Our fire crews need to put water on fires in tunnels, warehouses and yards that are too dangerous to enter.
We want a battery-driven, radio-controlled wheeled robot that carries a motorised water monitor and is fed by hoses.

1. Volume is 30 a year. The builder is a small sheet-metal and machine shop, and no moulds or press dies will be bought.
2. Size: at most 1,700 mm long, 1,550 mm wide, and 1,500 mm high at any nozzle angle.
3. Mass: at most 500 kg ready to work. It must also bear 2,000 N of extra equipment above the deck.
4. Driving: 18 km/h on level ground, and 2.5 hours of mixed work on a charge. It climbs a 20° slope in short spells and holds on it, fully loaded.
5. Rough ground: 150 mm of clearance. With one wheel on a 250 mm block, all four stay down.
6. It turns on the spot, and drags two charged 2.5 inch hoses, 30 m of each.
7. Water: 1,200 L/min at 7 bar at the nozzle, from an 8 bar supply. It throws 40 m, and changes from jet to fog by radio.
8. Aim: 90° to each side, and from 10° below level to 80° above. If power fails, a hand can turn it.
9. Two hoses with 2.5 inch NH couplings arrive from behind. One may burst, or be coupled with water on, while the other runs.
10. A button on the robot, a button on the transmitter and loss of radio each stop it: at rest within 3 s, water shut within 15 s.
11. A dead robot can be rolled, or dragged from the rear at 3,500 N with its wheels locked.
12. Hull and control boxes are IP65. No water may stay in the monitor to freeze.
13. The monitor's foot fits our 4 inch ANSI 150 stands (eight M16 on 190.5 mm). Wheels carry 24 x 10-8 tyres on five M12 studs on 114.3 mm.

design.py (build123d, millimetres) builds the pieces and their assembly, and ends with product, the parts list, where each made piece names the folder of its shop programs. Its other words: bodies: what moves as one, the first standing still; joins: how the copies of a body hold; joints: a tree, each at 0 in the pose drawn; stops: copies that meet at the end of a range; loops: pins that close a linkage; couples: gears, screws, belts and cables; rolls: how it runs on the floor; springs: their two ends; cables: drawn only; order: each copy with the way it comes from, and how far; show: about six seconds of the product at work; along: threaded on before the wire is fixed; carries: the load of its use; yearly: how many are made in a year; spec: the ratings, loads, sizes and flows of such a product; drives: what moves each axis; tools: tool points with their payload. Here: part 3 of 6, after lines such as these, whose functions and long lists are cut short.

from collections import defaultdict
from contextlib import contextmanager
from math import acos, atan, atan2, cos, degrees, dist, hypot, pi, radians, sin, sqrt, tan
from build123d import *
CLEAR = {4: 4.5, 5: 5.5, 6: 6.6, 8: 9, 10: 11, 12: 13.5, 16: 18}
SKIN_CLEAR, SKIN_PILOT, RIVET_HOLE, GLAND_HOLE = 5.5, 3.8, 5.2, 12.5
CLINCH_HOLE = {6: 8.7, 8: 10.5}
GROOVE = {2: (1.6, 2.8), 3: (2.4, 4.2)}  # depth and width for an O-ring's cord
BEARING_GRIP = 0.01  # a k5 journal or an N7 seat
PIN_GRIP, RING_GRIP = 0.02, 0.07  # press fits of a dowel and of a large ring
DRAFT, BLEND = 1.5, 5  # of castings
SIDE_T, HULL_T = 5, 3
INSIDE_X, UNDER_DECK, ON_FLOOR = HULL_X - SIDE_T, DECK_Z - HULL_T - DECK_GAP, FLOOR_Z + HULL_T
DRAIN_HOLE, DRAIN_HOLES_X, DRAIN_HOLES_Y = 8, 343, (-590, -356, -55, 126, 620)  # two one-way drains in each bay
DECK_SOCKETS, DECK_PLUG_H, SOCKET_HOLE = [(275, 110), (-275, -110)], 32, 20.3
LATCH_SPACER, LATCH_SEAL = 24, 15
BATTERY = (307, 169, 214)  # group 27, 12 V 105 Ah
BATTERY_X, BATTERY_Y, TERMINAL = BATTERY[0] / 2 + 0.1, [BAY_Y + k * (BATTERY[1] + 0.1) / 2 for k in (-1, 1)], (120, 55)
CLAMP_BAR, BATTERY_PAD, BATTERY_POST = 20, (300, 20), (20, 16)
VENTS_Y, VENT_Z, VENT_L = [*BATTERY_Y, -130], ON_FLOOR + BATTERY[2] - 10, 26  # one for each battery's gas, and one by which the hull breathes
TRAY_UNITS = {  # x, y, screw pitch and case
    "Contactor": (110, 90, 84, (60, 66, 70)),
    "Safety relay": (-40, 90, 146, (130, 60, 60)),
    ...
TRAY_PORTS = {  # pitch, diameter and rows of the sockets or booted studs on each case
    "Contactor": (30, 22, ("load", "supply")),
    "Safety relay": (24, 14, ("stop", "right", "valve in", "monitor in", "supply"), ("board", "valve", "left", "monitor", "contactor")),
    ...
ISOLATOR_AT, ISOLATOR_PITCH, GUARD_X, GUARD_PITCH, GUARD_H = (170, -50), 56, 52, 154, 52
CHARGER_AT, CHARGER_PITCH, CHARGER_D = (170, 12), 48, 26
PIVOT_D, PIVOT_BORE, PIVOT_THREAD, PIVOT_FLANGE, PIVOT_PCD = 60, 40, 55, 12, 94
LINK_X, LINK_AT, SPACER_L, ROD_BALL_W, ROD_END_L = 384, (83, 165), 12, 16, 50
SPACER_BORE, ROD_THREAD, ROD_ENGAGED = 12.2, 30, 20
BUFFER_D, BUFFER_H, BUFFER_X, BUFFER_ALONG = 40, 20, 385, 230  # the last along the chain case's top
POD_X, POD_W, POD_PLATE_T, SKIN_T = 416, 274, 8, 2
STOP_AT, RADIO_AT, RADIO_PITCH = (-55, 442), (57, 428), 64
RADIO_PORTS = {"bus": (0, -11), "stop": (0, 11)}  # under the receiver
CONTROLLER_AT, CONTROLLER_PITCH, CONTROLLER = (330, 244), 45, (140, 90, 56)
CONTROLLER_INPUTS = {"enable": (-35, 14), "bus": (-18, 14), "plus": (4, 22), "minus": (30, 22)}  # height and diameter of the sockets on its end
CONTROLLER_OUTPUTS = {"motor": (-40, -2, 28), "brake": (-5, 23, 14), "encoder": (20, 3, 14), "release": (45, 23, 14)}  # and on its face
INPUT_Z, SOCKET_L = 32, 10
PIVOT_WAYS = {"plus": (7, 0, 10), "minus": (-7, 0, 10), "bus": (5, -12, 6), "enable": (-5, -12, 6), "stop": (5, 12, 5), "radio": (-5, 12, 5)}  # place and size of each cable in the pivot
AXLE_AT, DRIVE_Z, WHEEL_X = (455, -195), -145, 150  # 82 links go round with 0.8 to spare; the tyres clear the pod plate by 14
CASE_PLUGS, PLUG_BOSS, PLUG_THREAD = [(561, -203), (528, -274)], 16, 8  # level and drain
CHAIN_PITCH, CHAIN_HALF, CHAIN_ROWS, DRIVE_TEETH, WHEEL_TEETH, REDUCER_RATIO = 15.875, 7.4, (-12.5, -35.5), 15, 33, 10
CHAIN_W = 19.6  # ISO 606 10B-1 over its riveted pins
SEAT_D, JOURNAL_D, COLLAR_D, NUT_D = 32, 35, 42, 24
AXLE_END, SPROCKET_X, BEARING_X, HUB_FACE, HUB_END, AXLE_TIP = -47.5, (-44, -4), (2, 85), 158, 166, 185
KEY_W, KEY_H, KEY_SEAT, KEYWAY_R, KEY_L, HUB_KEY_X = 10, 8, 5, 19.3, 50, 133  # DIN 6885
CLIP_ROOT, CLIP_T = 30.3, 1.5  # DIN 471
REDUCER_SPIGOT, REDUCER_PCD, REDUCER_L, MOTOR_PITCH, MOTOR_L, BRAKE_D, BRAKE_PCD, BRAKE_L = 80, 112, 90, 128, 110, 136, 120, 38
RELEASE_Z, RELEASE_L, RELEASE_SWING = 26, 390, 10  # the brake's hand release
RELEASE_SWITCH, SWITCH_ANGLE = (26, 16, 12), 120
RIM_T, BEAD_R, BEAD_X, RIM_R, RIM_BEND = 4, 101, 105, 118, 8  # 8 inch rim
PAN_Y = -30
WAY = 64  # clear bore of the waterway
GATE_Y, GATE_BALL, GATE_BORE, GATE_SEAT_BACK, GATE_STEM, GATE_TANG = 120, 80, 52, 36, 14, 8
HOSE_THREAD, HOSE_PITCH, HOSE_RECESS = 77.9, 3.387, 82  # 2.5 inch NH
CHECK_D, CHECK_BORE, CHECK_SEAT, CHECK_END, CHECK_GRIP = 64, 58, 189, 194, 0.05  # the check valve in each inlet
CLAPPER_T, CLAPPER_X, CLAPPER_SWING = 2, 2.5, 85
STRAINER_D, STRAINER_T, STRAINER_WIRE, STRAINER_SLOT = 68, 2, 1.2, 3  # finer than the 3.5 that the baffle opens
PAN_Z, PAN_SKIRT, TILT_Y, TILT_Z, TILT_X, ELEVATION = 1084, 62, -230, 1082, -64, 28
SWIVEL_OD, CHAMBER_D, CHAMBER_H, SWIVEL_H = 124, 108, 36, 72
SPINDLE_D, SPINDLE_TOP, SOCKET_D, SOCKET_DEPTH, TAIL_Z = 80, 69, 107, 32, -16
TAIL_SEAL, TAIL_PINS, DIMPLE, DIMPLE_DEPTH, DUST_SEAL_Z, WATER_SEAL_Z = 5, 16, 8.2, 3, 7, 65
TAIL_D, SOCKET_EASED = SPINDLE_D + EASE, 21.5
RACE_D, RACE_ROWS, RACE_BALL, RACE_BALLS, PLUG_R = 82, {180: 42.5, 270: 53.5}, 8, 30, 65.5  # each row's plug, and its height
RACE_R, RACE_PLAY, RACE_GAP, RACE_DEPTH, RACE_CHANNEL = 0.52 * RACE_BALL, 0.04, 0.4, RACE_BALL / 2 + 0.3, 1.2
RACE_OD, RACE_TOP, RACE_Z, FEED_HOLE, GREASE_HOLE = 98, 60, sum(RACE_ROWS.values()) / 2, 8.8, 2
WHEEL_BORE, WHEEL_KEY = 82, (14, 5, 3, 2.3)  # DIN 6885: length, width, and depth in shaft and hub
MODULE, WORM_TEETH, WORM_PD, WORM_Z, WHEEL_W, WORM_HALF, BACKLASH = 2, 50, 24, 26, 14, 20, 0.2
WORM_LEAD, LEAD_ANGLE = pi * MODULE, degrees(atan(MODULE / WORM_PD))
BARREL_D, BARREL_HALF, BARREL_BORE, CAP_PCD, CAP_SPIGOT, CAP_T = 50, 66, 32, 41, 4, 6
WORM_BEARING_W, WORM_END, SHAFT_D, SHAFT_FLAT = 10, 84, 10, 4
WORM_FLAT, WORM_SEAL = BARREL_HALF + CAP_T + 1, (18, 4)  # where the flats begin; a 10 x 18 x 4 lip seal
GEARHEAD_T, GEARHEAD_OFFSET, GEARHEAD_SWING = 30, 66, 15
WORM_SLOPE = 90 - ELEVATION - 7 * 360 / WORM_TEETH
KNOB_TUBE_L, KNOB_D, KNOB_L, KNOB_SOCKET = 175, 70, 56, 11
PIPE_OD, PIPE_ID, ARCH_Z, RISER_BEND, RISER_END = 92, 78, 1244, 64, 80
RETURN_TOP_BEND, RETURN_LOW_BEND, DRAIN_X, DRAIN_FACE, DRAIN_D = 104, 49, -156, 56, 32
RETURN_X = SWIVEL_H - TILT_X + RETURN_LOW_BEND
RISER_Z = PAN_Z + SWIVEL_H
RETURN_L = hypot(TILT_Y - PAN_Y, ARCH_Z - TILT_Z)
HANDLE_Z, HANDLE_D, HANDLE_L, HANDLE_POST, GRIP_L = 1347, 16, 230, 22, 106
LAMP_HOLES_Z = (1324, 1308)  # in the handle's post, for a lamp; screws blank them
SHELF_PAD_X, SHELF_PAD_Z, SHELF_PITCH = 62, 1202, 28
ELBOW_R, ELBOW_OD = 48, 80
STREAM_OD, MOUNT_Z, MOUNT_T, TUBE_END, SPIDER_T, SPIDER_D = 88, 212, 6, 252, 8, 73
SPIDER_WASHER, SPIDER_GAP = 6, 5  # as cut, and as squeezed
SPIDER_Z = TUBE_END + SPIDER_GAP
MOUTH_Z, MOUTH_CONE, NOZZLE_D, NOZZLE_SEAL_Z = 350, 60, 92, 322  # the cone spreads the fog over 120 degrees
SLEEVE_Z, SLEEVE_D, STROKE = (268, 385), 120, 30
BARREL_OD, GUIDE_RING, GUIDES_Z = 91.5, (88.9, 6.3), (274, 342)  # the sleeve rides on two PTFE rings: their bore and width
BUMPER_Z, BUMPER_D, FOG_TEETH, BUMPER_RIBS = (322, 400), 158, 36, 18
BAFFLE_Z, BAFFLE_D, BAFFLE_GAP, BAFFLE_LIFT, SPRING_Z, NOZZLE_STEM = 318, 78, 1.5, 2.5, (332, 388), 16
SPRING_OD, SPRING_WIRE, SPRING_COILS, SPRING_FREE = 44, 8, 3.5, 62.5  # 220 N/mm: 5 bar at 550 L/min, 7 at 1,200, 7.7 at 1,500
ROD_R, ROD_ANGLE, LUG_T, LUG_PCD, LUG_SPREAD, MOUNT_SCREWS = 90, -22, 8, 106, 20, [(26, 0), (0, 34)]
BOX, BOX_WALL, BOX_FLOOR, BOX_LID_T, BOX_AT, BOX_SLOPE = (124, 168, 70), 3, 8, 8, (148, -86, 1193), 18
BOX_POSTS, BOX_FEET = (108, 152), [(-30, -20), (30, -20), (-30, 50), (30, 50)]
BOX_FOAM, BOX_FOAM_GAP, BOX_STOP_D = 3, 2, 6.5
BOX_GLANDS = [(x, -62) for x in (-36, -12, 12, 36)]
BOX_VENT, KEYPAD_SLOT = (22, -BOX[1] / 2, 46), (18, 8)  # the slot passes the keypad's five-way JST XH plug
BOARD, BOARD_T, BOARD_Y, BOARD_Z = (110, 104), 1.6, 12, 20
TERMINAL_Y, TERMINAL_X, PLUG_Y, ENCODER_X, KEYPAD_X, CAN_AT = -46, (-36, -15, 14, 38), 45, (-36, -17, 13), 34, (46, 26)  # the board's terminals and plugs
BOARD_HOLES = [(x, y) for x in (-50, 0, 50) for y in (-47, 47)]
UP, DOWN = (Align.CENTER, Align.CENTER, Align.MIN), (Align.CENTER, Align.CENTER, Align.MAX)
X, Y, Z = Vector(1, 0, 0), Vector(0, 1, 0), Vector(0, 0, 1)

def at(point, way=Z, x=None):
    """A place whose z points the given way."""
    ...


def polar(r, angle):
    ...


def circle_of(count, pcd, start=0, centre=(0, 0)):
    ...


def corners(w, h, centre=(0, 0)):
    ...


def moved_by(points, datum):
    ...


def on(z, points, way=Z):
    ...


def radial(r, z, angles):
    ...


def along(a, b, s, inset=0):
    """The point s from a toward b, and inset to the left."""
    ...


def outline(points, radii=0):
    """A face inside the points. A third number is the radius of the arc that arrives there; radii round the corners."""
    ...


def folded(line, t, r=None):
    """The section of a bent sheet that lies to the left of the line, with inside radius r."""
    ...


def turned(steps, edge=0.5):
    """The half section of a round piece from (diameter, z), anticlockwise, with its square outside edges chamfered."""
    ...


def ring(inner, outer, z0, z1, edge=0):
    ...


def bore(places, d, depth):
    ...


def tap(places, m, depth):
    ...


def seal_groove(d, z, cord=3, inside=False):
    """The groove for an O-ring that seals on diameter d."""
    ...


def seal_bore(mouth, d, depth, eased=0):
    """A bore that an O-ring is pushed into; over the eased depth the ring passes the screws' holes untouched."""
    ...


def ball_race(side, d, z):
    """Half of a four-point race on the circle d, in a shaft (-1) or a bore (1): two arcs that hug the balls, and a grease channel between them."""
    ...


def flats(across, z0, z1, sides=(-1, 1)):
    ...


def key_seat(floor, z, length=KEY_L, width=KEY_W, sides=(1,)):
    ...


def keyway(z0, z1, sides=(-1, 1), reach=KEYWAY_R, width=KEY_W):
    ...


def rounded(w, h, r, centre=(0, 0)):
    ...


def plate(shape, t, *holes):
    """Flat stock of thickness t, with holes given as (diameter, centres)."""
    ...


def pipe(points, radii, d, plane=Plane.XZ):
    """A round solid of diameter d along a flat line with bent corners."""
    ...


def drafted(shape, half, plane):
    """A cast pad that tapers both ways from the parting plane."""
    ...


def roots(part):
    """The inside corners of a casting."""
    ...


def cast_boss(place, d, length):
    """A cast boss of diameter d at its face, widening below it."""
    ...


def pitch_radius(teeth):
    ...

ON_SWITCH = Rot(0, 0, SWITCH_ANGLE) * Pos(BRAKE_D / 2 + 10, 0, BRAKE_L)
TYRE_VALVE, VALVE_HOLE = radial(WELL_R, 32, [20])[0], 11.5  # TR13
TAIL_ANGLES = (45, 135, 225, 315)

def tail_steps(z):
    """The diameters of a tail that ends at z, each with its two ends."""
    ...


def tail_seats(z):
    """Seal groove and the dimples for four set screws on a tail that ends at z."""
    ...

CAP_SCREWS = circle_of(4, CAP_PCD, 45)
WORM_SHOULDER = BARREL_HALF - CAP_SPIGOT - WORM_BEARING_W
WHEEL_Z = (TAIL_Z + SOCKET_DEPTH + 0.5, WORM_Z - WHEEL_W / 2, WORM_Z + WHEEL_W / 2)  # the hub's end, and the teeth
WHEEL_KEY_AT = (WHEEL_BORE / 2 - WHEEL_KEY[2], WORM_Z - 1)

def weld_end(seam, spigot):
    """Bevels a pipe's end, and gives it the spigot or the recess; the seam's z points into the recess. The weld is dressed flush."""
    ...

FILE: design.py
def worm_wheel_section(z):
    """Involute teeth, turned by their helix at height z from the middle; a tooth stands on +x."""
    pitch = MODULE * WORM_TEETH / 2
    base, twist = pitch * cos(radians(20)), degrees(z * tan(radians(LEAD_ANGLE)) / pitch)
    involute = lambda r: tan(acos(base / r)) - acos(base / r)
    half = lambda r: degrees((pi * MODULE - BACKLASH) / 4 / pitch + involute(pitch) - involute(r))
    radii, edges = [pitch + MODULE * k for k in (-1.25, -0.1, 1)], []
    for k in range(WORM_TEETH):
        middle = twist + 360 * k / WORM_TEETH
        rise, fall = ([(*polar(r, middle + s * half(r)), WORM_Z + z) for r in radii] for s in (-1, 1))
        following = (*polar(radii[0], middle + 360 / WORM_TEETH - half(radii[0])), WORM_Z + z)
        edges += [Edge.make_three_point_arc(*rise), Edge.make_line(rise[2], fall[2]), Edge.make_three_point_arc(*fall[::-1]), Edge.make_line(fall[0], following)]
    return Wire(edges)


def make_worm_wheel(teeth=True):
    """A bronze rim, keyed and pressed on its spindle. It is hobbed straight, and lapped to a throat with its worm"""
    hub, low, high = WHEEL_Z
    with BuildPart() as wheel:
        if teeth:
            add(Solid.make_loft([worm_wheel_section(s * WHEEL_W / 2) for s in (-1, 1)], True))
        else:
            revolve(ring(0, MODULE * (WORM_TEETH + 2), low, high))
        revolve(ring(0, WHEEL_BORE + 11, hub, low))
        revolve(turned([(0, hub), (WHEEL_BORE, hub), (WHEEL_BORE, high - 0.6), (WHEEL_BORE + 1.2, high), (0, high)], 0), mode=Mode.SUBTRACT)
        keyway(hub, high, [1], WHEEL_BORE / 2 + WHEEL_KEY[3], WHEEL_KEY[1])
    return wheel.part


def make_spindle():
    """The inner half of a swivel: tail, the wheel's seat and shoulder, two races and the water seal"""
    hub, _, high = WHEEL_Z
    steps = [*tail_steps(TAIL_Z), (WHEEL_BORE + RING_GRIP, hub + 1, high), (WHEEL_BORE + 6, high, CHAMBER_H - 1), (RACE_D - RACE_GAP, CHAMBER_H - 1, RACE_TOP - 0.5), (SPINDLE_D - 0.3, RACE_TOP - 0.5, SPINDLE_TOP)]
    with BuildPart() as spindle:
        revolve(turned([(WAY, TAIL_Z), *((d, z) for d, *ends in steps for z in ends), (WAY, SPINDLE_TOP)]))
        for z in RACE_ROWS.values():
            ball_race(-1, RACE_D, z)
        seal_groove(SPINDLE_D, WATER_SEAL_Z)
        tail_seats(TAIL_Z)
        key_seat(*WHEEL_KEY_AT, *WHEEL_KEY[:2])
    return spindle.part


def worm_blank():
    steps = [(SHAFT_D - 0.02, WORM_END), (SHAFT_D - 0.02, WORM_SHOULDER + WORM_BEARING_W + 1), (12 + BEARING_GRIP, WORM_SHOULDER + WORM_BEARING_W + 1), (12 + BEARING_GRIP, WORM_SHOULDER), (17, WORM_SHOULDER), (17, WORM_HALF), (WORM_PD + 2 * MODULE, WORM_HALF)]
    with BuildPart() as blank:
        revolve(turned([(0, -WORM_END), *((d, -z) for d, z in steps), *steps[::-1], (0, WORM_END)], 0.3))
    return blank.part


WORM_ROOT = WORM_PD - 2.5 * MODULE
WORM_GAP = WORM_LEAD / 2 - 2.5 * MODULE * tan(radians(20))


def make_worm():
    """Single start, right hand, self-locking"""
    depth = 2.5 * MODULE
    gap = Plane.XZ * outline([(WORM_ROOT / 2 + r, s * (WORM_GAP / 2 + r * tan(radians(20)))) for r, s in ((0, -1), (depth, -1), (depth, 1), (0, 1))])
    turn = Solid.sweep(gap.face(), Wire([Edge.make_helix(WORM_LEAD, WORM_LEAD, WORM_PD / 2)]), is_frenet=True)
    with BuildPart() as worm:
        add(worm_blank())
        for k in range(-4, 4):
            add(Pos(0, 0, k * WORM_LEAD) * turn, mode=Mode.SUBTRACT)
        flats(2 * SHAFT_FLAT, -WORM_END, -WORM_FLAT, [1])
        flats(2 * SHAFT_FLAT, WORM_FLAT, WORM_END, [1])
    return worm.part


def make_worm_cap(blind=False):
    """Its spigot holds a bearing's outer ring; the open one takes a lip seal."""
    spigot, nose = BARREL_BORE - 0.05, WORM_END - BARREL_HALF + 2
    top = [(22, CAP_T), (22, nose + 6), (0, nose + 6), (0, nose), (14, nose), (14, 0)] if blind else [(SHAFT_D + 0.3, CAP_T), (SHAFT_D + 0.3, WORM_SEAL[1]), WORM_SEAL, (WORM_SEAL[0], 0)]
    with BuildPart() as cap:
        revolve(turned([(24, -CAP_SPIGOT), (spigot, -CAP_SPIGOT), (spigot, 0), (BARREL_D, 0), (BARREL_D, CAP_T), *top, (24, 0)]))
        bore(on(CAP_T, CAP_SCREWS), CLEAR[4], CAP_T)
    return cap.part


def make_knob():
    """The override knob; a set screw bears on its shaft's flat."""
    with BuildPart() as knob:
        wheel = [(26, 0), (26, 26), (KNOB_D, 32), (KNOB_D, KNOB_L), (0, KNOB_L)]
        revolve(turned([(0, KNOB_SOCKET + 1), (SHAFT_D, KNOB_SOCKET + 1), (SHAFT_D, 0), *wheel], 1.5))
        bore(radial(13, 6, [0]), 5, 10)
    return knob.part


def make_knob_tube():
    with BuildPart() as tube:
        revolve(turned([(SHAFT_D + 0.1, 0), (BARREL_D, 0), (BARREL_D, CAP_T), (20, CAP_T), (20, KNOB_TUBE_L), (SHAFT_D + 0.1, KNOB_TUBE_L)]))
        bore([at((0, 0, 0), -Z)], 15, KNOB_TUBE_L - 12)
        bore(on(CAP_T, CAP_SCREWS), CLEAR[4], CAP_T)
    return tube.part


def make_knob_shaft():
    d, end, shoulder = SHAFT_D - 0.02, KNOB_TUBE_L + 1 + KNOB_SOCKET, KNOB_TUBE_L - 12.3
    with BuildPart() as shaft:
        revolve(turned([(0, -KNOB_SOCKET), (d, -KNOB_SOCKET), (d, 0), (14, 0), (14, shoulder), (d, shoulder), (d, end), (0, end)]))
        flats(2 * SHAFT_FLAT, -KNOB_SOCKET, 0, [1])
        flats(2 * SHAFT_FLAT, KNOB_TUBE_L + 1, end, [1])
    return shaft.part


# ---------------------------------------------------------------- waterway

TILT = at((TILT_X, TILT_Y, TILT_Z), -X, (0, -sin(radians(WORM_SLOPE)), cos(radians(WORM_SLOPE))))
RETURN = at((0, TILT_Y, TILT_Z), (0, PAN_Y - TILT_Y, ARCH_Z - TILT_Z), X)
RISER = Pos(0, PAN_Y, RISER_Z)
RISER_LINE = [(0, 0), (0, ARCH_Z - RISER_Z), (-RISER_END, ARCH_Z - RISER_Z)]
RETURN_LINE = [(TILT_X - SWIVEL_H, 0), (-RETURN_X, 0), (-RETURN_X, RETURN_L), (-RISER_END, RETURN_L)]
LAMP_HOLES = [at((HANDLE_POST / 2, 0, z - RISER_Z), X) for z in LAMP_HOLES_Z]
RISER_SEAMS = [Location(), at((-RISER_END, 0, ARCH_Z - RISER_Z), -X, Y)]
RETURN_SEAMS = [RETURN.inverse() * seam for seam in (TILT * Pos(0, 0, SWIVEL_H), RISER * RISER_SEAMS[1])]
ELBOW_LINE = [(-ELBOW_R, 0), (0, 0), (0, ELBOW_R)]
ELBOW_SOCKETS = [at((0, 0, 0), -X, Z), at((0, 0, 0), Z, X)]
SOCKET_END, SOCKET_LAND = ELBOW_R + SOCKET_DEPTH, 24


def riser_outside():
    top, pad = HANDLE_Z - RISER_Z + 15, SHELF_PAD_Z - RISER_Z
    with BuildPart() as riser:
        add(pipe(RISER_LINE, [RISER_BEND], PIPE_OD))
        post = [(22, 66), (HANDLE_POST / 2, 125), (HANDLE_POST / 2, top), (-HANDLE_POST / 2, top), (-HANDLE_POST / 2, 128), (-34, 100)]
        drafted(outline(post, [0, 40, 5, 5, 25, 0]), 16, Plane.XZ)
        drafted(rounded(40, 24, 3, (SHELF_PAD_X - 17, pad)), 23, Plane.XZ)
        fillet(roots(riser.part), BLEND)
    return riser.part


def make_riser():
    """Rises from the pan housing and turns to the right; it carries the handle and the controller's shelf."""
    pad = Plane((SHELF_PAD_X, 0, SHELF_PAD_Z - RISER_Z), Y, X)
    with BuildPart() as riser:
        add(riser_outside())
        add(pipe(RISER_LINE, [RISER_BEND], PIPE_ID), mode=Mode.SUBTRACT)
        weld_end(RISER_SEAMS[0], spigot=False)
        weld_end(RISER_SEAMS[1], spigot=True)
        extrude(pad * rounded(60, 30, 0), 5, mode=Mode.SUBTRACT)
        tap([pad.location * p for p in on(0, circle_of(2, SHELF_PITCH))], 6, 12)
        bore([at((HANDLE_POST, 0, HANDLE_Z - RISER_Z), X)], HANDLE_D, 2 * HANDLE_POST)
        bore([at((0, 0, HANDLE_Z - RISER_Z + 16))], 6, 12)
        tap(LAMP_HOLES, 6, 9)
    return riser.part


def return_pipe(d):
    return pipe(RETURN_LINE, [RETURN_LOW_BEND, RETURN_TOP_BEND], d)


DRAIN = at((DRAIN_X, 0, -DRAIN_FACE), -Z)


def return_outside():
    with BuildPart() as bend:
        add(return_pipe(PIPE_OD))
        cast_boss(DRAIN, DRAIN_D, 26)
        fillet(roots(bend.part), BLEND)
    return bend.part


def make_return_bend():
    """Carries the water down and forward to the tilt axis, on which its origin lies."""
    with BuildPart() as bend:
        add(return_outside())
        add(return_pipe(PIPE_ID), mode=Mode.SUBTRACT)
        for seam in RETURN_SEAMS:
            weld_end(seam, spigot=False)
        bore([DRAIN], 16, 30)
    return bend.part


def elbow_outside():
    with BuildPart() as socket:
        revolve(turned([(0, ELBOW_R - 7), (ELBOW_OD - 14, ELBOW_R - 7), (SOCKET_D + 4, ELBOW_R + 2), (SOCKET_D + 4, SOCKET_END), (0, SOCKET_END)], 0))
    with BuildPart() as elbow:
        add(pipe(ELBOW_LINE, [ELBOW_R], ELBOW_OD))
        add([place * socket.part for place in ELBOW_SOCKETS])
    return elbow.part


def make_outlet_elbow():
    """The origin lies where the jet's line crosses the tilt axis."""
    land = SOCKET_END - SOCKET_LAND
    with BuildPart() as cut:
        revolve(turned([(SOCKET_D, land), (SOCKET_D + 6, land), (SOCKET_D + 6, SOCKET_END), (SOCKET_D - 4, SOCKET_END), (SOCKET_D, SOCKET_END - 2)], 0))
    with BuildPart() as elbow:
        add(elbow_outside())
        add(pipe(ELBOW_LINE, [ELBOW_R], WAY), mode=Mode.SUBTRACT)
        for place in ELBOW_SOCKETS:
            add(place * cut.part, mode=Mode.SUBTRACT)
            seal_bore(place * Pos(0, 0, SOCKET_END), SPINDLE_D, SOCKET_DEPTH, SOCKET_EASED)
            bore([place * p for p in radial(SOCKET_D / 2, ELBOW_R + TAIL_PINS, TAIL_ANGLES)], 8, 16)
    return elbow.part


def make_handle_bar():
    with BuildPart() as bar:
        revolve(ring(0, HANDLE_D - 0.04, -HANDLE_L / 2, HANDLE_L / 2, 1))
    return bar.part


# ---------------------------------------------------------------- nozzle

BARREL_Z = MOUNT_Z + MOUNT_T
LUG_SCREWS = [polar(LUG_PCD / 2, s * LUG_SPREAD) for s in (-1, 1)]
STEM_FOOT = SPIDER_Z + SPIDER_T
SPIDER_SEAL = TUBE_END - 4.5
COLLAR_Z = BARREL_Z + 10


def on_mouth(d, gap=0):
    """The point of the mouth's cone at diameter d, or of the baffle's, a gap in front of it."""
    return d, MOUTH_Z + gap - (BAFFLE_D - d) / 2 / tan(radians(MOUTH_CONE))


def make_stream_tube():
    """Male 2.5 inch NH at the front."""
    tail, nose = SPINDLE_D - 0.08, SPIDER_D - 0.08
    steps = [*tail_steps(ELBOW_R), (STREAM_OD, SOCKET_END + 0.5, MOUNT_Z), (tail, MOUNT_Z, BARREL_Z - 0.5), (HOSE_THREAD, BARREL_Z - 0.5, TUBE_END - 13), (nose, TUBE_END - 13, TUBE_END)]
    with BuildPart() as tube:
        revolve(turned([(WAY, ELBOW_R), *((d, z) for d, *ends in steps for z in ends), (WAY, TUBE_END)], 0.7))
        revolve(ring(HOSE_THREAD - 5, HOSE_THREAD + 1, BARREL_Z - 0.5, BARREL_Z + 5), mode=Mode.SUBTRACT)
        seal_groove(SPIDER_D, SPIDER_SEAL, 2)
        tail_seats(ELBOW_R)
    return tube.part


def make_nozzle_barrel():
    d, (root, width) = BARREL_OD, GUIDE_RING
    with BuildPart() as barrel:
        outside = [(NOZZLE_D + 5, BARREL_Z), (NOZZLE_D + 5, COLLAR_Z), (d, COLLAR_Z), (d, MOUTH_Z - 2), (d - 3, MOUTH_Z)]
        inside = [on_mouth(BAFFLE_D), on_mouth(WAY), (WAY, STEM_FOOT), (SPIDER_D, STEM_FOOT), (SPIDER_D, TUBE_END - 7.5), (HOSE_THREAD - HOSE_PITCH, TUBE_END - 9), (HOSE_THREAD + 1.5, TUBE_END - 9), (HOSE_THREAD + 1.5, TUBE_END - 15), (HOSE_THREAD, TUBE_END - 15), (HOSE_THREAD, BARREL_Z)]
        revolve(turned(outside + inside, 0))
        seal_groove(NOZZLE_D, NOZZLE_SEAL_Z)
        for z in GUIDES_Z:
            revolve(ring(root, NOZZLE_D, z - width / 2 - 0.1, z + width / 2 + 0.1), mode=Mode.SUBTRACT)
    return barrel.part


def make_spider():
    with BuildPart() as spider:
        revolve(ring(CLEAR[10], SPIDER_D - 0.4, 0, SPIDER_T))
        with BuildSketch() as windows:
            Circle(WAY / 2 - 2)
            Circle(12, mode=Mode.SUBTRACT)
            with PolarLocations(WAY / 4, 3):
                Rectangle(WAY / 2, 12, mode=Mode.SUBTRACT)
            fillet(windows.vertices(), 3)
        extrude(amount=SPIDER_T, mode=Mode.SUBTRACT)
    return spider.part


def make_spider_washer():
    """Presses the spider on the barrel's shoulder, as the water does, so that the barrel's thread clamps only the actuator's mount"""
    with BuildPart() as washer:
        revolve(ring(WAY, SPIDER_D - 0.4, 0, SPIDER_WASHER))
    return washer.part


def make_nozzle_stem():
    d = NOZZLE_STEM - 0.05
    with BuildPart() as stem:
        revolve(turned([(0, STEM_FOOT), (20, STEM_FOOT), (20, BAFFLE_Z), (d, BAFFLE_Z), (d, SPRING_Z[1]), (0, SPRING_Z[1])]))
        tap([at((0, 0, STEM_FOOT), -Z), at((0, 0, SPRING_Z[1]))], 10, 16)
    return stem.part

def make_baffle():
    """The water lifts it off the barrel's mouth against the spring in its cup."""
    top = SPRING_Z[1] - BAFFLE_LIFT
    with BuildPart() as baffle:
        outside = [(26, BAFFLE_Z), (WAY - 12, SPRING_Z[0] - 2), on_mouth(WAY - 10, BAFFLE_GAP), on_mouth(BAFFLE_D, BAFFLE_GAP), (BAFFLE_D, MOUTH_Z + 8), (66, MOUTH_Z + 20), (66, top)]
        revolve(turned([(NOZZLE_STEM, BAFFLE_Z), *outside, (SPRING_OD + 3, top), (SPRING_OD + 3, SPRING_Z[0]), (NOZZLE_STEM, SPRING_Z[0])]))
    return baffle.part


def make_baffle_spring():
    with BuildPart() as spring:
        revolve(ring(SPRING_OD - 2 * SPRING_WIRE, SPRING_OD, 0, SPRING_Z[1] - SPRING_Z[0]))
    return spring.part


def make_spring_cap():
    with BuildPart() as cap:
        revolve(turned([(CLEAR[10], 0), (58, 0), (58, 4), (40, 4), (36, 6), (CLEAR[10], 6)], 0))
    return cap.part


def make_pattern_sleeve():
    """Forward it gathers the water to a jet; drawn back it lets it spread as fog. Its bore is hard anodised, and touches only the guide rings and the seal."""
    back, front = SLEEVE_Z
    with BuildPart() as sleeve:
        revolve(turned([(NOZZLE_D, back), (SLEEVE_D, back), (SLEEVE_D, front), (NOZZLE_D + 10, front), (NOZZLE_D, front - 6)], 1))
        tap(on(back, LUG_SCREWS, -Z), 5, 12)
    return sleeve.part


def make_bumper():
    """Ribs round it, and the teeth that break the fog on its face."""
    (back, face), front = BUMPER_Z, SLEEVE_Z[1]
    with BuildPart() as bumper:
        outside = [(SLEEVE_D + 12, back), (BUMPER_D - 16, back + 30), (BUMPER_D - 8, face - 20), (BUMPER_D - 8, face - 10)]
        revolve(turned([(SLEEVE_D + 0.3, back), *outside, (NOZZLE_D + 22, face - 10), (NOZZLE_D + 12, front), (SLEEVE_D + 0.3, front)], 0))
        tooth = Plane.XZ * outline([(NOZZLE_D / 2 + 10, face - 12), (BUMPER_D / 2 - 6, face - 22), (BUMPER_D / 2, face - 18), (BUMPER_D / 2, face - 5), (BUMPER_D / 2 - 6, face), (NOZZLE_D / 2 + 14, face - 2)])
        rib = Plane.XZ * outline([(SLEEVE_D / 2 + 3, back + 4), (SLEEVE_D / 2 + 11, back + 6), (BUMPER_D / 2 - 1, face - 24), (SLEEVE_D / 2 + 3, face - 24)])
        for shape, count, width in ((tooth, FOG_TEETH, 5.5), (rib, BUMPER_RIBS, 11)):
            with BuildPart(mode=Mode.PRIVATE) as one:
                extrude(shape, width / 2, both=True)
            with PolarLocations(0, count):
                add(one.part)
    return bumper.part


def make_actuator_mount():
    """Clamped between stream tube and barrel; x points to the actuator's rod."""
    with BuildPart() as mount:
        plate(outline([(0, 49), (0, -49, -49), (ROD_R + 40, -14), (ROD_R + 40, 12), (ROD_R + 8, 49)], [0, 0, 8, 8, 8]), MOUNT_T, (SPINDLE_D + 0.3, [(0, 0)]), (16, [(ROD_R, 0)]), (CLEAR[6], moved_by(MOUNT_SCREWS, (-ROD_R, 0))))
    return mount.part


def make_sleeve_lug():
    r = NOZZLE_D / 2 + 0.5
    with BuildPart() as lug:
        plate(outline([polar(r, 36), (*polar(r, -36), r), polar(SLEEVE_D / 2 + 2, -30), (ROD_R + 11, -9), (ROD_R + 11, 9), polar(SLEEVE_D / 2 + 2, 30)], [1, 1, 4, 6, 6, 4]), LUG_T)
        bore(on(LUG_T, LUG_SCREWS), CLEAR[5], LUG_T)
        bore(on(LUG_T, [(ROD_R, 0)]), CLEAR[8], LUG_T)
    return lug.part


# ---------------------------------------------------------------- controller

BOX_PLACE = at(BOX_AT, (0, sin(radians(BOX_SLOPE)), cos(radians(BOX_SLOPE))), X)
SHELF_SCREWS = [(SHELF_PAD_X + HULL_T, PAN_Y + y, SHELF_PAD_Z) for y, _ in circle_of(2, SHELF_PITCH)]
BOX_TOP = BOX[2] + BOX_FOAM_GAP + BOX_LID_T
BOARD_SCREWS = moved_by(BOARD_HOLES, (0, -BOARD_Y))


def make_box_shelf():
    """Carries the controller box; its wing guards the pan drive."""
    web, wing, front, rear = SHELF_PAD_X - BOX_AT[0], BOX[0] / 2 + HULL_T, -42, BOX[1] / 2
    top, foot = (front, -14), (16, -122)
    edge = Plane((0, *along(top, foot, dist(top, foot) / 2)), X, Vector(0, *foot) - Vector(0, *top))
    half = dist(top, foot) / 2 - 14
    with BuildPart() as flange:
        extrude(folded([(wing, 0), (wing, 10), (wing - 54, 10)], HULL_T), half, both=True)
        extrude(Plane.XZ * outline([(wing - 10, -half), (wing - 54, 46 - half), (wing - 54, -half)]), 20, both=True, mode=Mode.SUBTRACT)  # room for the punch
    with BuildPart() as shelf:
        extrude(Plane.XZ.offset(-front) * folded([(web, 44), (web, -HULL_T), (wing - HULL_T, -HULL_T), (wing - HULL_T, -122)], HULL_T), rear - front, dir=Y)
        keep = outline([(front, 50), top, foot, (54, -122), (rear, -36), (rear, 50)], [0, 0, 0, 10, 20, 0])
        extrude(Plane.YZ * keep, 100, both=True, mode=Mode.INTERSECT)
        add(edge.offset(8) * flange.part)
        bore(on(0, BOX_FEET), CLEAR[5], HULL_T)
        bore([BOX_PLACE.inverse() * at(p, X) for p in SHELF_SCREWS], CLEAR[6], HULL_T)
    return shelf.part


def make_controller_box():
    w, l, h = BOX
    with BuildPart() as box:
        extrude(rounded(w, l, 6), h)
        extrude(Plane.XY.offset(BOX_FLOOR) * rounded(w - 2 * BOX_WALL, l - 2 * BOX_WALL, 3), h, mode=Mode.SUBTRACT)
        with Locations(*corners(*BOX_POSTS)):
            Box(12, 12, h, align=UP)
        with Locations(*BOARD_SCREWS):
            Cylinder(3.6, BOARD_Z, align=UP)
        bore(on(h, corners(*BOX_POSTS)), 2.8, 14)
        bore(on(BOARD_Z, BOARD_SCREWS), 2.3, 11)
        bore(on(BOX_FLOOR, BOX_FEET), SKIN_CLEAR, BOX_FLOOR)
        extrude(Plane.XY.offset(BOX_WALL) * rounded(BOX_POSTS[0] - 13, 26, 3, (0, BOX_GLANDS[0][1])), BOX_FLOOR, mode=Mode.SUBTRACT)  # room for the glands' nuts
        bore(on(BOX_FLOOR, BOX_GLANDS), GLAND_HOLE, BOX_FLOOR)
        bore([at(BOX_VENT, -Y)], GLAND_HOLE, BOX_WALL)
    return box.part


def make_box_gasket():
    with BuildPart() as gasket:
        with BuildSketch():
            add(rounded(*BOX[:2], 6))
            Rectangle(BOX[0] - 10, BOX[1] - 10, mode=Mode.SUBTRACT)
            with Locations(*corners(*BOX_POSTS)):
                RectangleRounded(14, 14, 5)
        extrude(amount=BOX_FOAM)
        bore(on(BOX_FOAM, corners(*BOX_POSTS)), BOX_STOP_D + 0.5, BOX_FOAM)
    return gasket.part


def make_box_lid():
    with BuildPart() as lid:
        plate(rounded(*BOX[:2], 6), BOX_LID_T)
        chamfer(lid.edges().group_by(Axis.Z)[-1], 2)
        extrude(rounded(BOX_POSTS[0] - 12, BOX_POSTS[1] - 12, 4), BOX_LID_T - BOX_WALL, mode=Mode.SUBTRACT)
        with Locations(*corners(*BOX_POSTS)):
            Cylinder(BOX_STOP_D / 2, BOX_FOAM_GAP, align=DOWN)  # these limit the gasket's squeeze
        bore(on(BOX_LID_T, corners(*BOX_POSTS)), 4, BOX_LID_T + BOX_FOAM_GAP)
        bore(on(BOX_LID_T, corners(*BOX_POSTS)), 7.5, 3)
        extrude(rounded(*KEYPAD_SLOT, 1, (KEYPAD_X, BOARD_Y + PLUG_Y)), BOX_LID_T, mode=Mode.SUBTRACT)
    return lid.part


def make_controller_board():
    with BuildPart() as board:
        plate(rounded(*BOARD, 0), BOARD_T, (3.2, BOARD_HOLES))
    return board.part


# ---------------------------------------------------------------- standard parts

HEX = {5: (8, 3.5, 4.7), 8: (13, 5.3, 6.8), 10: (16, 6.4, 8.4), 12: (18, 7.5, 10.8), 16: (24, 10, 14.8), 20: (30, 0, 0), 22: (28, 0, 0), 24: (36, 0, 0)}  # across flats, head, nut
BUTTON = {4: (7.6, 2.2), 6: (10.5, 3.3), 8: (14, 4.4), 10: (17.5, 5.5)}
CAP_HEAD = {4: 7, 5: 8.5, 6: 10, 8: 13, 10: 16, 16: 24}


def make_round(*steps):
    """A plain round part from (diameter, z)."""
    with BuildPart() as part:
        revolve(turned(steps, 0))
    return part.part


def make_ring(inner, outer, z0, z1):
    return make_round((inner, z0), (outer, z0), (outer, z1), (inner, z1))


def hexagon(across, z0, z1, mode=Mode.ADD):
    extrude(Plane.XY.offset(z0) * outline(circle_of(6, across / cos(pi / 6))), z1 - z0, mode=mode)


def make_cap_screw(m, length):
    with BuildPart() as screw:
        revolve(turned([(0, -length), (m, -length), (m, 0), (CAP_HEAD[m], 0), (CAP_HEAD[m], m), (0, m)], 0))
        hexagon(0.8 * m, m / 2, m, Mode.SUBTRACT)
    return screw.part


def make_button_screw(m, length):
    d, h = BUTTON[m]
    with BuildPart() as screw:
        revolve(turned([(0, -length), (m, -length), (m, 0), (d, 0), (0.88 * d, 0.4 * h), (0.42 * d, h), (0, h)], 0))
        hexagon(0.6 * m, h / 3, h, Mode.SUBTRACT)
    return screw.part


def make_tapping_screw(d, length):
    return make_round((0, -length), (0.2 * d, -length), (d, 0.8 * d - length), (d, 0), (1.9 * d, 0), (1.9 * d, 0.48 * d), (1.27 * d, 0.83 * d), (0, 0.83 * d))


def make_set_screw(m, length):
    with BuildPart() as screw:
        revolve(turned([(0, -length), (m - 1.2, -length), (m, 0.6 - length), (m, 0), (0, 0)], 0))
        hexagon(m / 2, -m / 2, 0, Mode.SUBTRACT)
    return screw.part


def make_hex_bolt(m, length):
    with BuildPart() as bolt:
        hexagon(HEX[m][0], 0, HEX[m][1])
        Cylinder(m / 2, length, align=DOWN)
    return bolt.part


def make_nut(m, height=None):
    with BuildPart() as nut:
        hexagon(HEX[m][0], 0, height or HEX[m][2])
        Cylinder(m / 2, 50, mode=Mode.SUBTRACT)
    return nut.part


def make_lock_nut(m):
    across_flats, _, height = HEX[m]
    with BuildPart() as nut:
        hexagon(across_flats, 0, height)
        revolve(turned([(0, height), (0.94 * across_flats, height), (0.8 * across_flats, height + 0.3 * m), (0, height + 0.3 * m)], 0))
        Cylinder(m / 2, 50, mode=Mode.SUBTRACT)
    return nut.part


def make_rivet(grip):
    return make_round((0, -grip - 3), (5, -grip - 2.2), (8.7, -grip), (5, -grip), (5, 0), (8.7, 0), (5, 2.2), (0, 3))


def make_clinch_nut(m, body, height):
    return make_round((m, -0.9), (CLINCH_HOLE[m], -0.9), (CLINCH_HOLE[m], 0), (body, 0), (body, height), (m, height))


def make_o_ring(inside, cord):
    with BuildPart() as o_ring:
        Torus((inside + cord) / 2, cord / 2)
    return o_ring.part


def make_race_ball():
    with BuildPart() as ball:
        Sphere(RACE_BALL / 2)
    return ball.part


def make_key(length, width, height):
    with BuildPart() as key:
        with BuildSketch():
            SlotOverall(length, width)
        extrude(amount=height)
    return key.part


def make_race_plug():
    """Seated on its boss, its point ends 0.5 off the balls."""
    with BuildPart() as plug:
        revolve(turned([(0, -20), (8.5, -20), (8.5, -14), (12, -14), (12, 0), (0, 0)], 0))
        hexagon(16, 0, 9)
    return plug.part


def make_grease_nipple():
    with BuildPart() as nipple:
        revolve(turned([(0, -5.5), (6, -5.5), (6, 3), (4.5, 5), (6.5, 7.5), (4, 10.5), (0, 10.5)], 0))
        hexagon(7, 0, 3)
    return nipple.part


def make_sprocket_key():
    """Square ends, so that it bears along the whole of the hubs."""
    with BuildPart() as key:
        extrude(rounded(SPROCKET_X[1] - SPROCKET_X[0], KEY_W, 0), KEY_H)
    return key.part


def make_grommet(w, h):
    """Lines a cable way, w by h, in a rib"""
    with BuildPart() as grommet:
        for grow, z, t, mode in ((3, -2, 2, Mode.ADD), (0, 0, HULL_T, Mode.ADD), (3, HULL_T, 2, Mode.ADD), (-8, -2, HULL_T + 4, Mode.SUBTRACT)):
            with BuildSketch(Plane.XY.offset(z)):
                SlotOverall(w + grow, h + grow) if w > h else Circle((w + grow) / 2)
            extrude(amount=t, mode=mode)
    return grommet.part


def make_circlip():
    with BuildPart() as clip:
        revolve(ring(CLIP_ROOT, 40, -CLIP_T, 0), revolution_arc=335)
    return clip.part


def make_gland():
    return make_round((6, -8), (12, -8), (12, 0), (15, 0), (15, 3.5), (12, 3.5), (12, 5.5), (16.7, 5.5), (16.7, 16), (12, 22), (6, 22))


# ---------------------------------------------------------------- bought units


def make_sprocket(teeth):
    """10B-1, bored 32, the origin in the middle of the hub. The drive sprocket has both rows on one hub, so that the whole key bears"""
    r, step, half = pitch_radius(teeth), 360 / teeth, (SPROCKET_X[1] - SPROCKET_X[0]) / 2
    points = [p for k in range(teeth) for p in (polar(r + 4, (k - 0.08) * step), polar(r + 4, (k + 0.08) * step), polar(r - 2, (k + 0.2) * step), (*polar(r - 2, (k + 0.8) * step), 5.2))]
    rows, keys = (CHAIN_ROWS, [1]) if teeth == DRIVE_TEETH else (CHAIN_ROWS[:1], [-1, 1])
    with BuildPart() as sprocket:
        revolve(ring(0, 54, -half, half))
        for row in rows:
            extrude(Plane.XY.offset(row - sum(SPROCKET_X) / 2) * outline(points), 4.5, both=True)
        bore([at((0, 0, half))], SEAT_D, 2 * half)
        keyway(-half, half, keys)
        if teeth == WHEEL_TEETH:
            bore(on(half, circle_of(6, 100)), 34, 2 * half)
    return sprocket.part


def make_chain():
    small, large, span = pitch_radius(DRIVE_TEETH), pitch_radius(WHEEL_TEETH), dist((0, DRIVE_Z), AXLE_AT)
    way = degrees(acos((small - large) / span))

    def loop(grow):
        a, b = polar(small + grow, way), polar(large + grow, way)
        return outline([(a[0], a[1]), (a[0], -a[1], -small - grow), (span + b[0], -b[1]), (span + large + grow, 0, -large - grow), (span + b[0], b[1], -large - grow)])

    with BuildPart() as chain:
        extrude(loop(CHAIN_HALF), CHAIN_W / 2, both=True)
        extrude(loop(4.05), 4.8, both=True, mode=Mode.SUBTRACT)
        extrude(loop(-CHAIN_HALF), CHAIN_W / 2, both=True, mode=Mode.SUBTRACT)
    return chain.part


def make_reducer_case():
    with BuildPart() as case:
        revolve(turned([(0, -5), (REDUCER_SPIGOT - 0.04, -5), (REDUCER_SPIGOT - 0.04, 0), (130, 0), (130, REDUCER_L - 14), (0, REDUCER_L - 14)], 0))
        extrude(Plane.XY.offset(REDUCER_L) * rounded(150, 150, 10), -14)
        revolve(turned([(0, -5), (50.1, -5), (50.1, 20), (100.2, 20), (100.2, 50.1), (50.1, 50.1), (50.1, 80.1), (40.1, 80.1), (40.1, REDUCER_L), (0, REDUCER_L)], 0), mode=Mode.SUBTRACT)
        bore(on(0, circle_of(4, REDUCER_PCD), -Z), 8, 17)
        bore(on(REDUCER_L, corners(MOTOR_PITCH, MOTOR_PITCH)), 8, 14)
    return case.part


def make_reducer_output():
    end, shoulder, clip = (x - POD_PLATE_T for x in (AXLE_END, SPROCKET_X[1], SPROCKET_X[0]))
    with BuildPart() as output:
        revolve(turned([(0, end), (SEAT_D - 0.02, end), (SEAT_D - 0.02, shoulder), (50, shoulder), (50, 20.1), (100, 20.1), (100, 50), (0, 50)], 0))
        revolve(ring(CLIP_ROOT, SEAT_D + 1, clip - CLIP_T - 0.1, clip), mode=Mode.SUBTRACT)
        with Locations((SEAT_D / 2, 0, end)):
            Box(2 * KEY_SEAT, KEY_W, shoulder - end, align=UP, mode=Mode.SUBTRACT)
    return output.part


def flatted_bore(d, flat, z0, z1):
    chord = sqrt(d * d / 4 - flat * flat)
    extrude(Plane.XY.offset(z0) * outline([(flat, chord), (-d / 2, 0, -d / 2), (flat, -chord, -d / 2)]), z1 - z0, dir=Z, mode=Mode.SUBTRACT)


def make_reducer_input():
    with BuildPart() as sun:
        revolve(turned([(0, 50.1), (50, 50.1), (50, 80), (40, 80), (40, REDUCER_L - 1), (0, REDUCER_L - 1)], 0))
        flatted_bore(24.04, 9.02, 56, REDUCER_L)
    return sun.part


def make_motor_stator():
    with BuildPart() as stator:
        extrude(rounded(150, 150, 10), 12)
        revolve(ring(0, 156, 12, MOTOR_L))
        with Locations((0, 84, 60)):
            Box(60, 30, 50)  # terminal box
        revolve(turned([(0, 0), (30.1, 0), (30.1, 16), (100.6, 16), (100.6, MOTOR_L - 16), (30.1, MOTOR_L - 16), (30.1, MOTOR_L), (0, MOTOR_L)], 0), mode=Mode.SUBTRACT)
        bore(on(12, corners(MOTOR_PITCH, MOTOR_PITCH)), CLEAR[8], 12)
        bore(on(MOTOR_L, circle_of(3, BRAKE_PCD, 90)), 6, 14)
    return stator.part


def make_motor_rotor():
    tail = MOTOR_L + BRAKE_L + 8
    with BuildPart() as rotor:
        revolve(turned([(0, -32), (24, -32), (24, 0), (30, 0), (30, 16.1), (100, 16.1), (100, MOTOR_L - 16.1), (30, MOTOR_L - 16.1), (30, MOTOR_L), (24, MOTOR_L), (24, tail), (0, tail)], 0))
        flats(18, -32, 0, [1])
        flats(18, MOTOR_L, tail, [1])
    return rotor.part


def make_brake_body():
    """Coil, springs and pressure plate."""
    with BuildPart() as brake:
        revolve(turned([(36, 0), (BRAKE_D, 0), (BRAKE_D, BRAKE_L), (30, BRAKE_L), (30, 14.1), (104.4, 14.1), (104.4, 5), (36, 5)], 0))
        bore(on(BRAKE_L, circle_of(3, BRAKE_PCD, 90)), CLEAR[6], BRAKE_L)
        bore(on(BRAKE_L, circle_of(2, 54)), 4, 10)
        bore(radial(BRAKE_D / 2, RELEASE_Z, (0, 180)), 6.1, 9)
        with Locations(ON_SWITCH):  # closed only while the release's yoke rests on its plunger
            Box(*RELEASE_SWITCH, align=(Align.MAX, Align.CENTER, Align.MIN))
            with Locations((-7.5, 0)):
                Cylinder(1.5, BRAKE_L - RELEASE_Z - 6.1, align=DOWN)
    return brake.part


def make_brake_release():
    """A yoke whose rod ends under the pod's lids. Pushed inboard it latches the brake open, so that a dead robot rolls;
    its switch then keeps both wheel drives off"""
    r = BRAKE_D / 2 + 0.5
    with BuildPart() as release:
        revolve(Rot(0, 0, -6) * ring(2 * r, 2 * r + 8, -6, 6), revolution_arc=192)
        with Locations(*radial(r + 2, 0, (0, 180))):
            Cylinder(3, 11, align=DOWN)
        with Locations(at((0, RELEASE_L, 0), Y)):
            Cylinder(4, RELEASE_L - r - 2, align=DOWN)
            Cylinder(10, 40, align=DOWN)
    return release.part


def make_brake_disc():
    with BuildPart() as disc:
        revolve(turned([(0, 1), (35.9, 1), (35.9, 5.1), (104, 5.1), (104, 14), (0, 14)], 0))
        flatted_bore(24.04, 9.02, 0, 15)
    return disc.part


def make_encoder():
    """Reads the motor shaft's end"""
    with BuildPart() as encoder:
        revolve(turned([(28, 0), (66, 0), (66, 4), (44, 4), (44, 16), (0, 16), (0, 10), (28, 10)], 0))
        bore(on(4, circle_of(2, 54)), CLEAR[4], 4)
    return encoder.part


def controller_port(name):
    """The mouth of one of a motor controller's keyed sockets."""
    if name in CONTROLLER_INPUTS:
        return at((-CONTROLLER[0] / 2 - SOCKET_L, CONTROLLER_INPUTS[name][0], INPUT_Z), -X)
    return at((*CONTROLLER_OUTPUTS[name][:2], CONTROLLER[2] + SOCKET_L))


def make_motor_controller():
    w, l, h = CONTROLLER
    with BuildPart() as controller:
        extrude(rounded(w + 30, l + 6, 6), 14)
        extrude(rounded(w, l, 2), h)
        for name, (*_, d) in (CONTROLLER_INPUTS | CONTROLLER_OUTPUTS).items():
            with Locations(controller_port(name)):
                Cylinder(d / 2, SOCKET_L, align=DOWN)
        bore(on(0, circle_of(2, CONTROLLER_PITCH), -Z), 6, 12)
    return controller.part


def make_battery():
    with BuildPart() as battery:
        extrude(rounded(*BATTERY[:2], 6), BATTERY[2])
        with Locations(*[(s * TERMINAL[0], TERMINAL[1], BATTERY[2]) for s in (-1, 1)]):
            Cylinder(BATTERY_POST[0] / 2, BATTERY_POST[1], align=UP)
        bore([at((s * BATTERY[0] / 2, 0, VENT_Z - ON_FLOOR), s * X) for s in (-1, 1)], 8, 6)  # gas ports; the inboard one is plugged
    return battery.part


def make_terminal_boot():
    """Covers a post and its clamp; the cable leaves along x"""
    d, h = BATTERY_POST
    with BuildPart() as boot:
        extrude(rounded(d + 18, d + 6, 8, (6, 0)), h + 3)
        bore([at((0, 0, 0), -Z)], d - 0.4, h)
        bore([at((2 * d, 0, h / 2), X)], 12, 2 * d)
    return boot.part


def make_post_fuse():
    """Clamps on the plus post; the cable leaves along x"""
    d, h = BATTERY_POST
    with BuildPart() as fuse:
        extrude(rounded(4 * d, d + 12, 6, (d, 0)), h + 10)
        bore([at((0, 0, 0), -Z)], d, h)
    return fuse.part


def tray_ports(name):
    """The mouths of a unit's sockets."""
    pitch, _, *rows = TRAY_PORTS[name]
    top = TRAY_UNITS[name][3][2] + SOCKET_L
    return {port: (pitch * (k - (len(row) - 1) / 2), pitch * (j - (len(rows) - 1) / 2), top) for j, row in enumerate(rows) for k, port in enumerate(row)}


def make_tray_unit(name):
    """A cased unit on a foot plate, with its sockets or booted studs on top"""
    *_, pitch, (w, l, h) = TRAY_UNITS[name]
    with BuildPart() as unit:
        plate(rounded(pitch + 16, min(l, 40), 4), HULL_T, (SKIN_CLEAR, circle_of(2, pitch)))
        extrude(rounded(w, l, 5), h)
        if name in TRAY_PORTS:
            with Locations(*tray_ports(name).values()):
                Cylinder(TRAY_PORTS[name][1] / 2, SOCKET_L, align=DOWN)
    return unit.part


def make_pivot_insert(count):
    """Seals the pivot's bore round its cables; it is slit, so that they come out with their plugs on"""
    with BuildPart() as insert:
        lips = [(PIVOT_BORE + 3 * (k % 2), 20 * k / 6) for k in range(7)]
        revolve(turned([(0, 0), *lips, (0, 20)], 0))
        for y, z, d in list(PIVOT_WAYS.values())[:count]:
            bore(on(20, [(y, z)]), d, 20)
    return insert.part


def make_isolator():
    with BuildPart() as isolator:
        plate(rounded(72, 72, 8), 6, (SKIN_CLEAR, corners(ISOLATOR_PITCH, ISOLATOR_PITCH)))
        revolve(turned([(0, -45), (53, -45), (53, 0), (58, 0), (58, 18), (0, 18)], 0))
        with Locations((-14, 0, -45), (14, 0, -45)):
            Cylinder(7, 16, align=DOWN)
    return isolator.part


def make_isolator_knob():
    with BuildPart() as knob:
        Cylinder(25, 8, align=UP)
        extrude(rounded(16, 56, 7), 26)
    return knob.part


def make_charging_socket():
    with BuildPart() as socket:
        plate(rounded(CHARGER_PITCH + 14, 36, 8), 6, (SKIN_CLEAR, circle_of(2, CHARGER_PITCH)))
        revolve(turned([(0, -43), (CHARGER_D, -43), (CHARGER_D, 0), (34, 0), (34, 20), (30, 23), (0, 23)], 0))
    return socket.part


def make_rod_end():
    """Female M12; the ball's bore lies along z, the shank along x."""
    with BuildPart() as eye:
        Cylinder(16, 12)
        with Locations(at((ROD_END_L, 0, 0), X)):
            Cylinder(9, ROD_END_L - 20, align=DOWN)
            Cylinder(5.5, ROD_END_L - 12, align=DOWN)
        Sphere(11.53, mode=Mode.SUBTRACT)
        bore([at((ROD_END_L, 0, 0), X)], 12, ROD_ENGAGED + 4)
    return eye.part


def make_rod_end_ball():
    half = ROD_BALL_W / 2
    face = 2 * sqrt(11.5**2 - half**2)
    return make_round((12.05, -half), (face, -half), (face, half, -11.5), (12.05, half))


def make_star_knob():
    with BuildPart() as knob:
        revolve(turned([(0, -14), (6, -14), (6, 0), (14, 0), (14, 4), (23, 4), (23, 15), (19, 17), (0, 17)], 0))
        bore(on(17, circle_of(8, 26)), 5, 13)
    return knob.part


def make_lid_latch():
    with BuildPart() as latch:
        revolve(turned([(0, -20), (8, -20), (8, 0), (62, 0), (56, 6), (0, 6)], 0))
        depth, width = GROOVE[2]
        revolve(ring(LATCH_SEAL, LATCH_SEAL + 2 * width, 0, depth), mode=Mode.SUBTRACT)
        with Locations((0, 0, 6)):
            Box(36, 5, 5, mode=Mode.SUBTRACT)
    return latch.part


def make_lid_screw():
    with BuildPart() as screw:
        revolve(turned([(0, -14), (6, -14), (6, 0), (18, 0), (18, 9), (0, 9)], 1))
        with Locations((0, 0, 9)):
            Box(20, 2, 4, mode=Mode.SUBTRACT)
    return screw.part


def make_buffer():
    return make_round((0, -23), (8, -23), (8, 0), (BUFFER_D, 0), (BUFFER_D, BUFFER_H), (0, BUFFER_H))


def make_oil_plug():
    with BuildPart() as plug:
        revolve(turned([(0, -PLUG_THREAD), (10, -PLUG_THREAD), (10, 0), (15, 0), (15, 2), (0, 2)], 0))
        hexagon(5, -3, 2, Mode.SUBTRACT)
    return plug.part


def make_breather():
    return make_round((0, -14), (20, -14), (20, 0), (30, 0), (30, 6), (24, 9), (0, 9))


def make_box_vent():
    return make_round((0, -10), (12, -10), (12, 0), (18, 0), (18, 5), (14, 8), (0, 8))


def make_gland_plug():
    return make_round((0, -8), (12, -8), (12, 0), (16, 0), (16, 3), (0, 3))


def make_hull_vent():
    return make_round((0, 2), (4, 2), (4, -VENT_L), (6, -VENT_L), (6, -14), (12, -14), (12, 0), (18, 0), (16, 4), (0, 4))


def make_hull_drain():
    return make_round((0, -HULL_T - 3), (DRAIN_HOLE - 2, -HULL_T - 3), (DRAIN_HOLE + 2, -HULL_T), (DRAIN_HOLE, -HULL_T), (DRAIN_HOLE, 0), (16, 0), (DRAIN_HOLE, 2), (0, 2))


def make_deck_socket():
    return make_round((0, -16), (20, -16), (20, 0), (26, 0), (26, 3), (16, 3), (16, 13), (0, 13))


def make_deck_plug():
    return make_round((0, 13), (16, 13), (16, 4), (21, 4), (21, 18), (17, 18), (10, DECK_PLUG_H), (0, DECK_PLUG_H))


def make_check_valve():
    """The body of a dual-plate insert: a seat with a rib across it, and the pin that the open clappers lie on. Its z is the inlet's y"""
    back, hinge, swing = GATE_Y + GATE_SEAT_BACK, CHECK_SEAT - CLAPPER_T, radians(CLAPPER_SWING)
    with BuildPart() as body:
        revolve(turned([(CHECK_BORE, back), (CHECK_D + CHECK_GRIP, back), (CHECK_D + CHECK_GRIP, CHECK_END), (GATE_BORE, CHECK_END), (GATE_BORE, CHECK_SEAT), (CHECK_BORE, CHECK_SEAT)]))
        with Locations((0, 0, CHECK_SEAT)):
            Box(2 * (CLAPPER_X + CLAPPER_T), CHECK_BORE, CHECK_END - CHECK_SEAT, align=UP)
        with Locations(at((0, 0, hinge - 12), Y)):
            Cylinder(CLAPPER_X * sin(swing) + 12 * cos(swing), CHECK_BORE + 2)
        with Locations(*[at((s * CLAPPER_X, 0, hinge), Y) for s in (-1, 1)]):
            Cylinder(CLAPPER_T - 0.45, CHECK_BORE + 3.2, mode=Mode.SUBTRACT)
    return body.part


def make_clapper():
    """Its hinge lies on y; a spring inside the unit shuts it, and the water opens it"""
    with BuildPart() as clapper:
        with BuildSketch():
            with Locations((-CLAPPER_X, 0)):
                Circle(CHECK_BORE / 2 - 1)
            Rectangle(CHECK_D, CHECK_D, align=(Align.MIN, Align.CENTER), mode=Mode.INTERSECT)
        extrude(amount=CLAPPER_T)
        with Locations(at((0, 0, 0), Y)):
            Cylinder(CLAPPER_T - 0.5, CHECK_BORE + 3)
    return clapper.part


def make_strainer():
    """A cone of wire rings on four ribs. It points at the hose, and is wiped clean when that is off"""
    r, wire = CHECK_BORE / 2, STRAINER_WIRE
    pitch = STRAINER_SLOT / sqrt(2) + wire
    with BuildPart() as strainer:
        revolve(ring(CHECK_BORE - wire, STRAINER_D + CHECK_GRIP, 0, STRAINER_T))
        for k in range(1, int(r / pitch) + 1):
            d, z = 2 * (r - k * pitch), STRAINER_T + k * pitch
            revolve(ring(d - wire, d + wire, z - wire, z))
        for plane in (Plane.XZ, Plane.YZ):
            extrude(plane * outline([(r + 1, 0), (0, r + 1), (-r - 1, 0), (2 - r, 0), (0, r - 2), (r - 2, 0)]), wire / 2, both=True)
    return strainer.part


def make_drain_valve():
    return make_round((0, -12), (16, -12), (16, 0), (DRAIN_D + 2, 0), (DRAIN_D + 2, 10), (26, 14), (12, 14), (12, 8), (0, 8))


def make_tyre_valve():
    return make_round((0, -30), (7, -30), (7, -16), (14, -RIM_T - 1.5), (VALVE_HOLE, -RIM_T - 0.4), (VALVE_HOLE, 0), (16, 0), (16, 3), (0, 3))


def make_stop_button():
    return make_round((0, -48), (21, -48), (21, -14), (22, -14), (22, 0), (30, 0), (30, 10), (16.1, 10), (16.1, 4), (0, 4))


def make_stop_head():
    return make_round((0, 8), (16, 8), (16, 14), (40, 16), (40, 23), (30, 27), (0, 28))


def make_radio_receiver():
    """Its aerial lies inside the plastic case, above the metal of hull and pods; the window shows the batteries' charge.
    One socket is the bus; the other has the two contacts that the transmitter's stop button, or its silence, opens."""
    with BuildPart() as receiver:
        extrude(rounded(92, 70, 5), 26)
        chamfer(receiver.edges().group_by(Axis.Z)[-1], 2)
        extrude(Plane.XY.offset(26) * rounded(70, 46, 2), -1, mode=Mode.SUBTRACT)
        with Locations(*RADIO_PORTS.values()):
            Cylinder(7, SOCKET_L, align=DOWN)
        bore(on(0, circle_of(2, RADIO_PITCH), -Z), 4, 11)
    return receiver.part


def make_keypad():
    with BuildPart() as keypad:
        extrude(rounded(96, 136, 5), 1)
        with Locations(*on(1, [(0, -10), (0, 40), (-26, 15), (26, 15), (-22, -44), (22, -44)])):
            Cylinder(8, 0.8, align=UP)
    return keypad.part


def make_grip():
    ribs = [(d, GRIP_L * (k + f) / 4) for k in range(4) for d, f in ((33, 0), (33, 0.2), (27, 0.4), (27, 0.8))]
    return make_round((HANDLE_D - 0.4, 0), *ribs, (33, GRIP_L - 1), (33, GRIP_L + 2), (0, GRIP_L + 2), (0, GRIP_L - 3), (HANDLE_D - 0.4, GRIP_L - 3))


def make_gearmotor():
    """A parallel-shaft gear head with a hollow output on the axis, and the motor beside it."""
    swing = polar(GEARHEAD_OFFSET, GEARHEAD_SWING)
    with BuildPart() as gearmotor:
        with BuildSketch():
            SlotCenterPoint((swing[0] / 2, swing[1] / 2), swing, 60)
        extrude(amount=GEARHEAD_T)
        revolve(ring(24, BARREL_BORE - 0.05, -CAP_SPIGOT, 0))
        with Locations((*swing, GEARHEAD_T)):
            Cylinder(26, 105, align=UP)
            Cylinder(22, 116, align=UP)  # encoder
            Cylinder(7, 122, align=UP)  # socket
        revolve(turned([(0, 0), (20.1, 0), (20.1, 8), (30.2, 8), (30.2, 22), (20.1, 22), (20.1, GEARHEAD_T), (0, GEARHEAD_T)], 0), mode=Mode.SUBTRACT)
        bore(on(GEARHEAD_T, CAP_SCREWS), CLEAR[4], GEARHEAD_T)
    return gearmotor.part


def make_gearmotor_output():
    with BuildPart() as output:
        revolve(turned([(0, 0), (20, 0), (20, 8.1), (30, 8.1), (30, 21.9), (20, 21.9), (20, GEARHEAD_T), (0, GEARHEAD_T)], 0))
        flatted_bore(SHAFT_D + 0.02, SHAFT_FLAT + 0.02, 0, GEARHEAD_T)
        bore([at((0, 0, 0), -Z)], SHAFT_D + 0.5, WORM_FLAT - BARREL_HALF + 0.5)
    return output.part
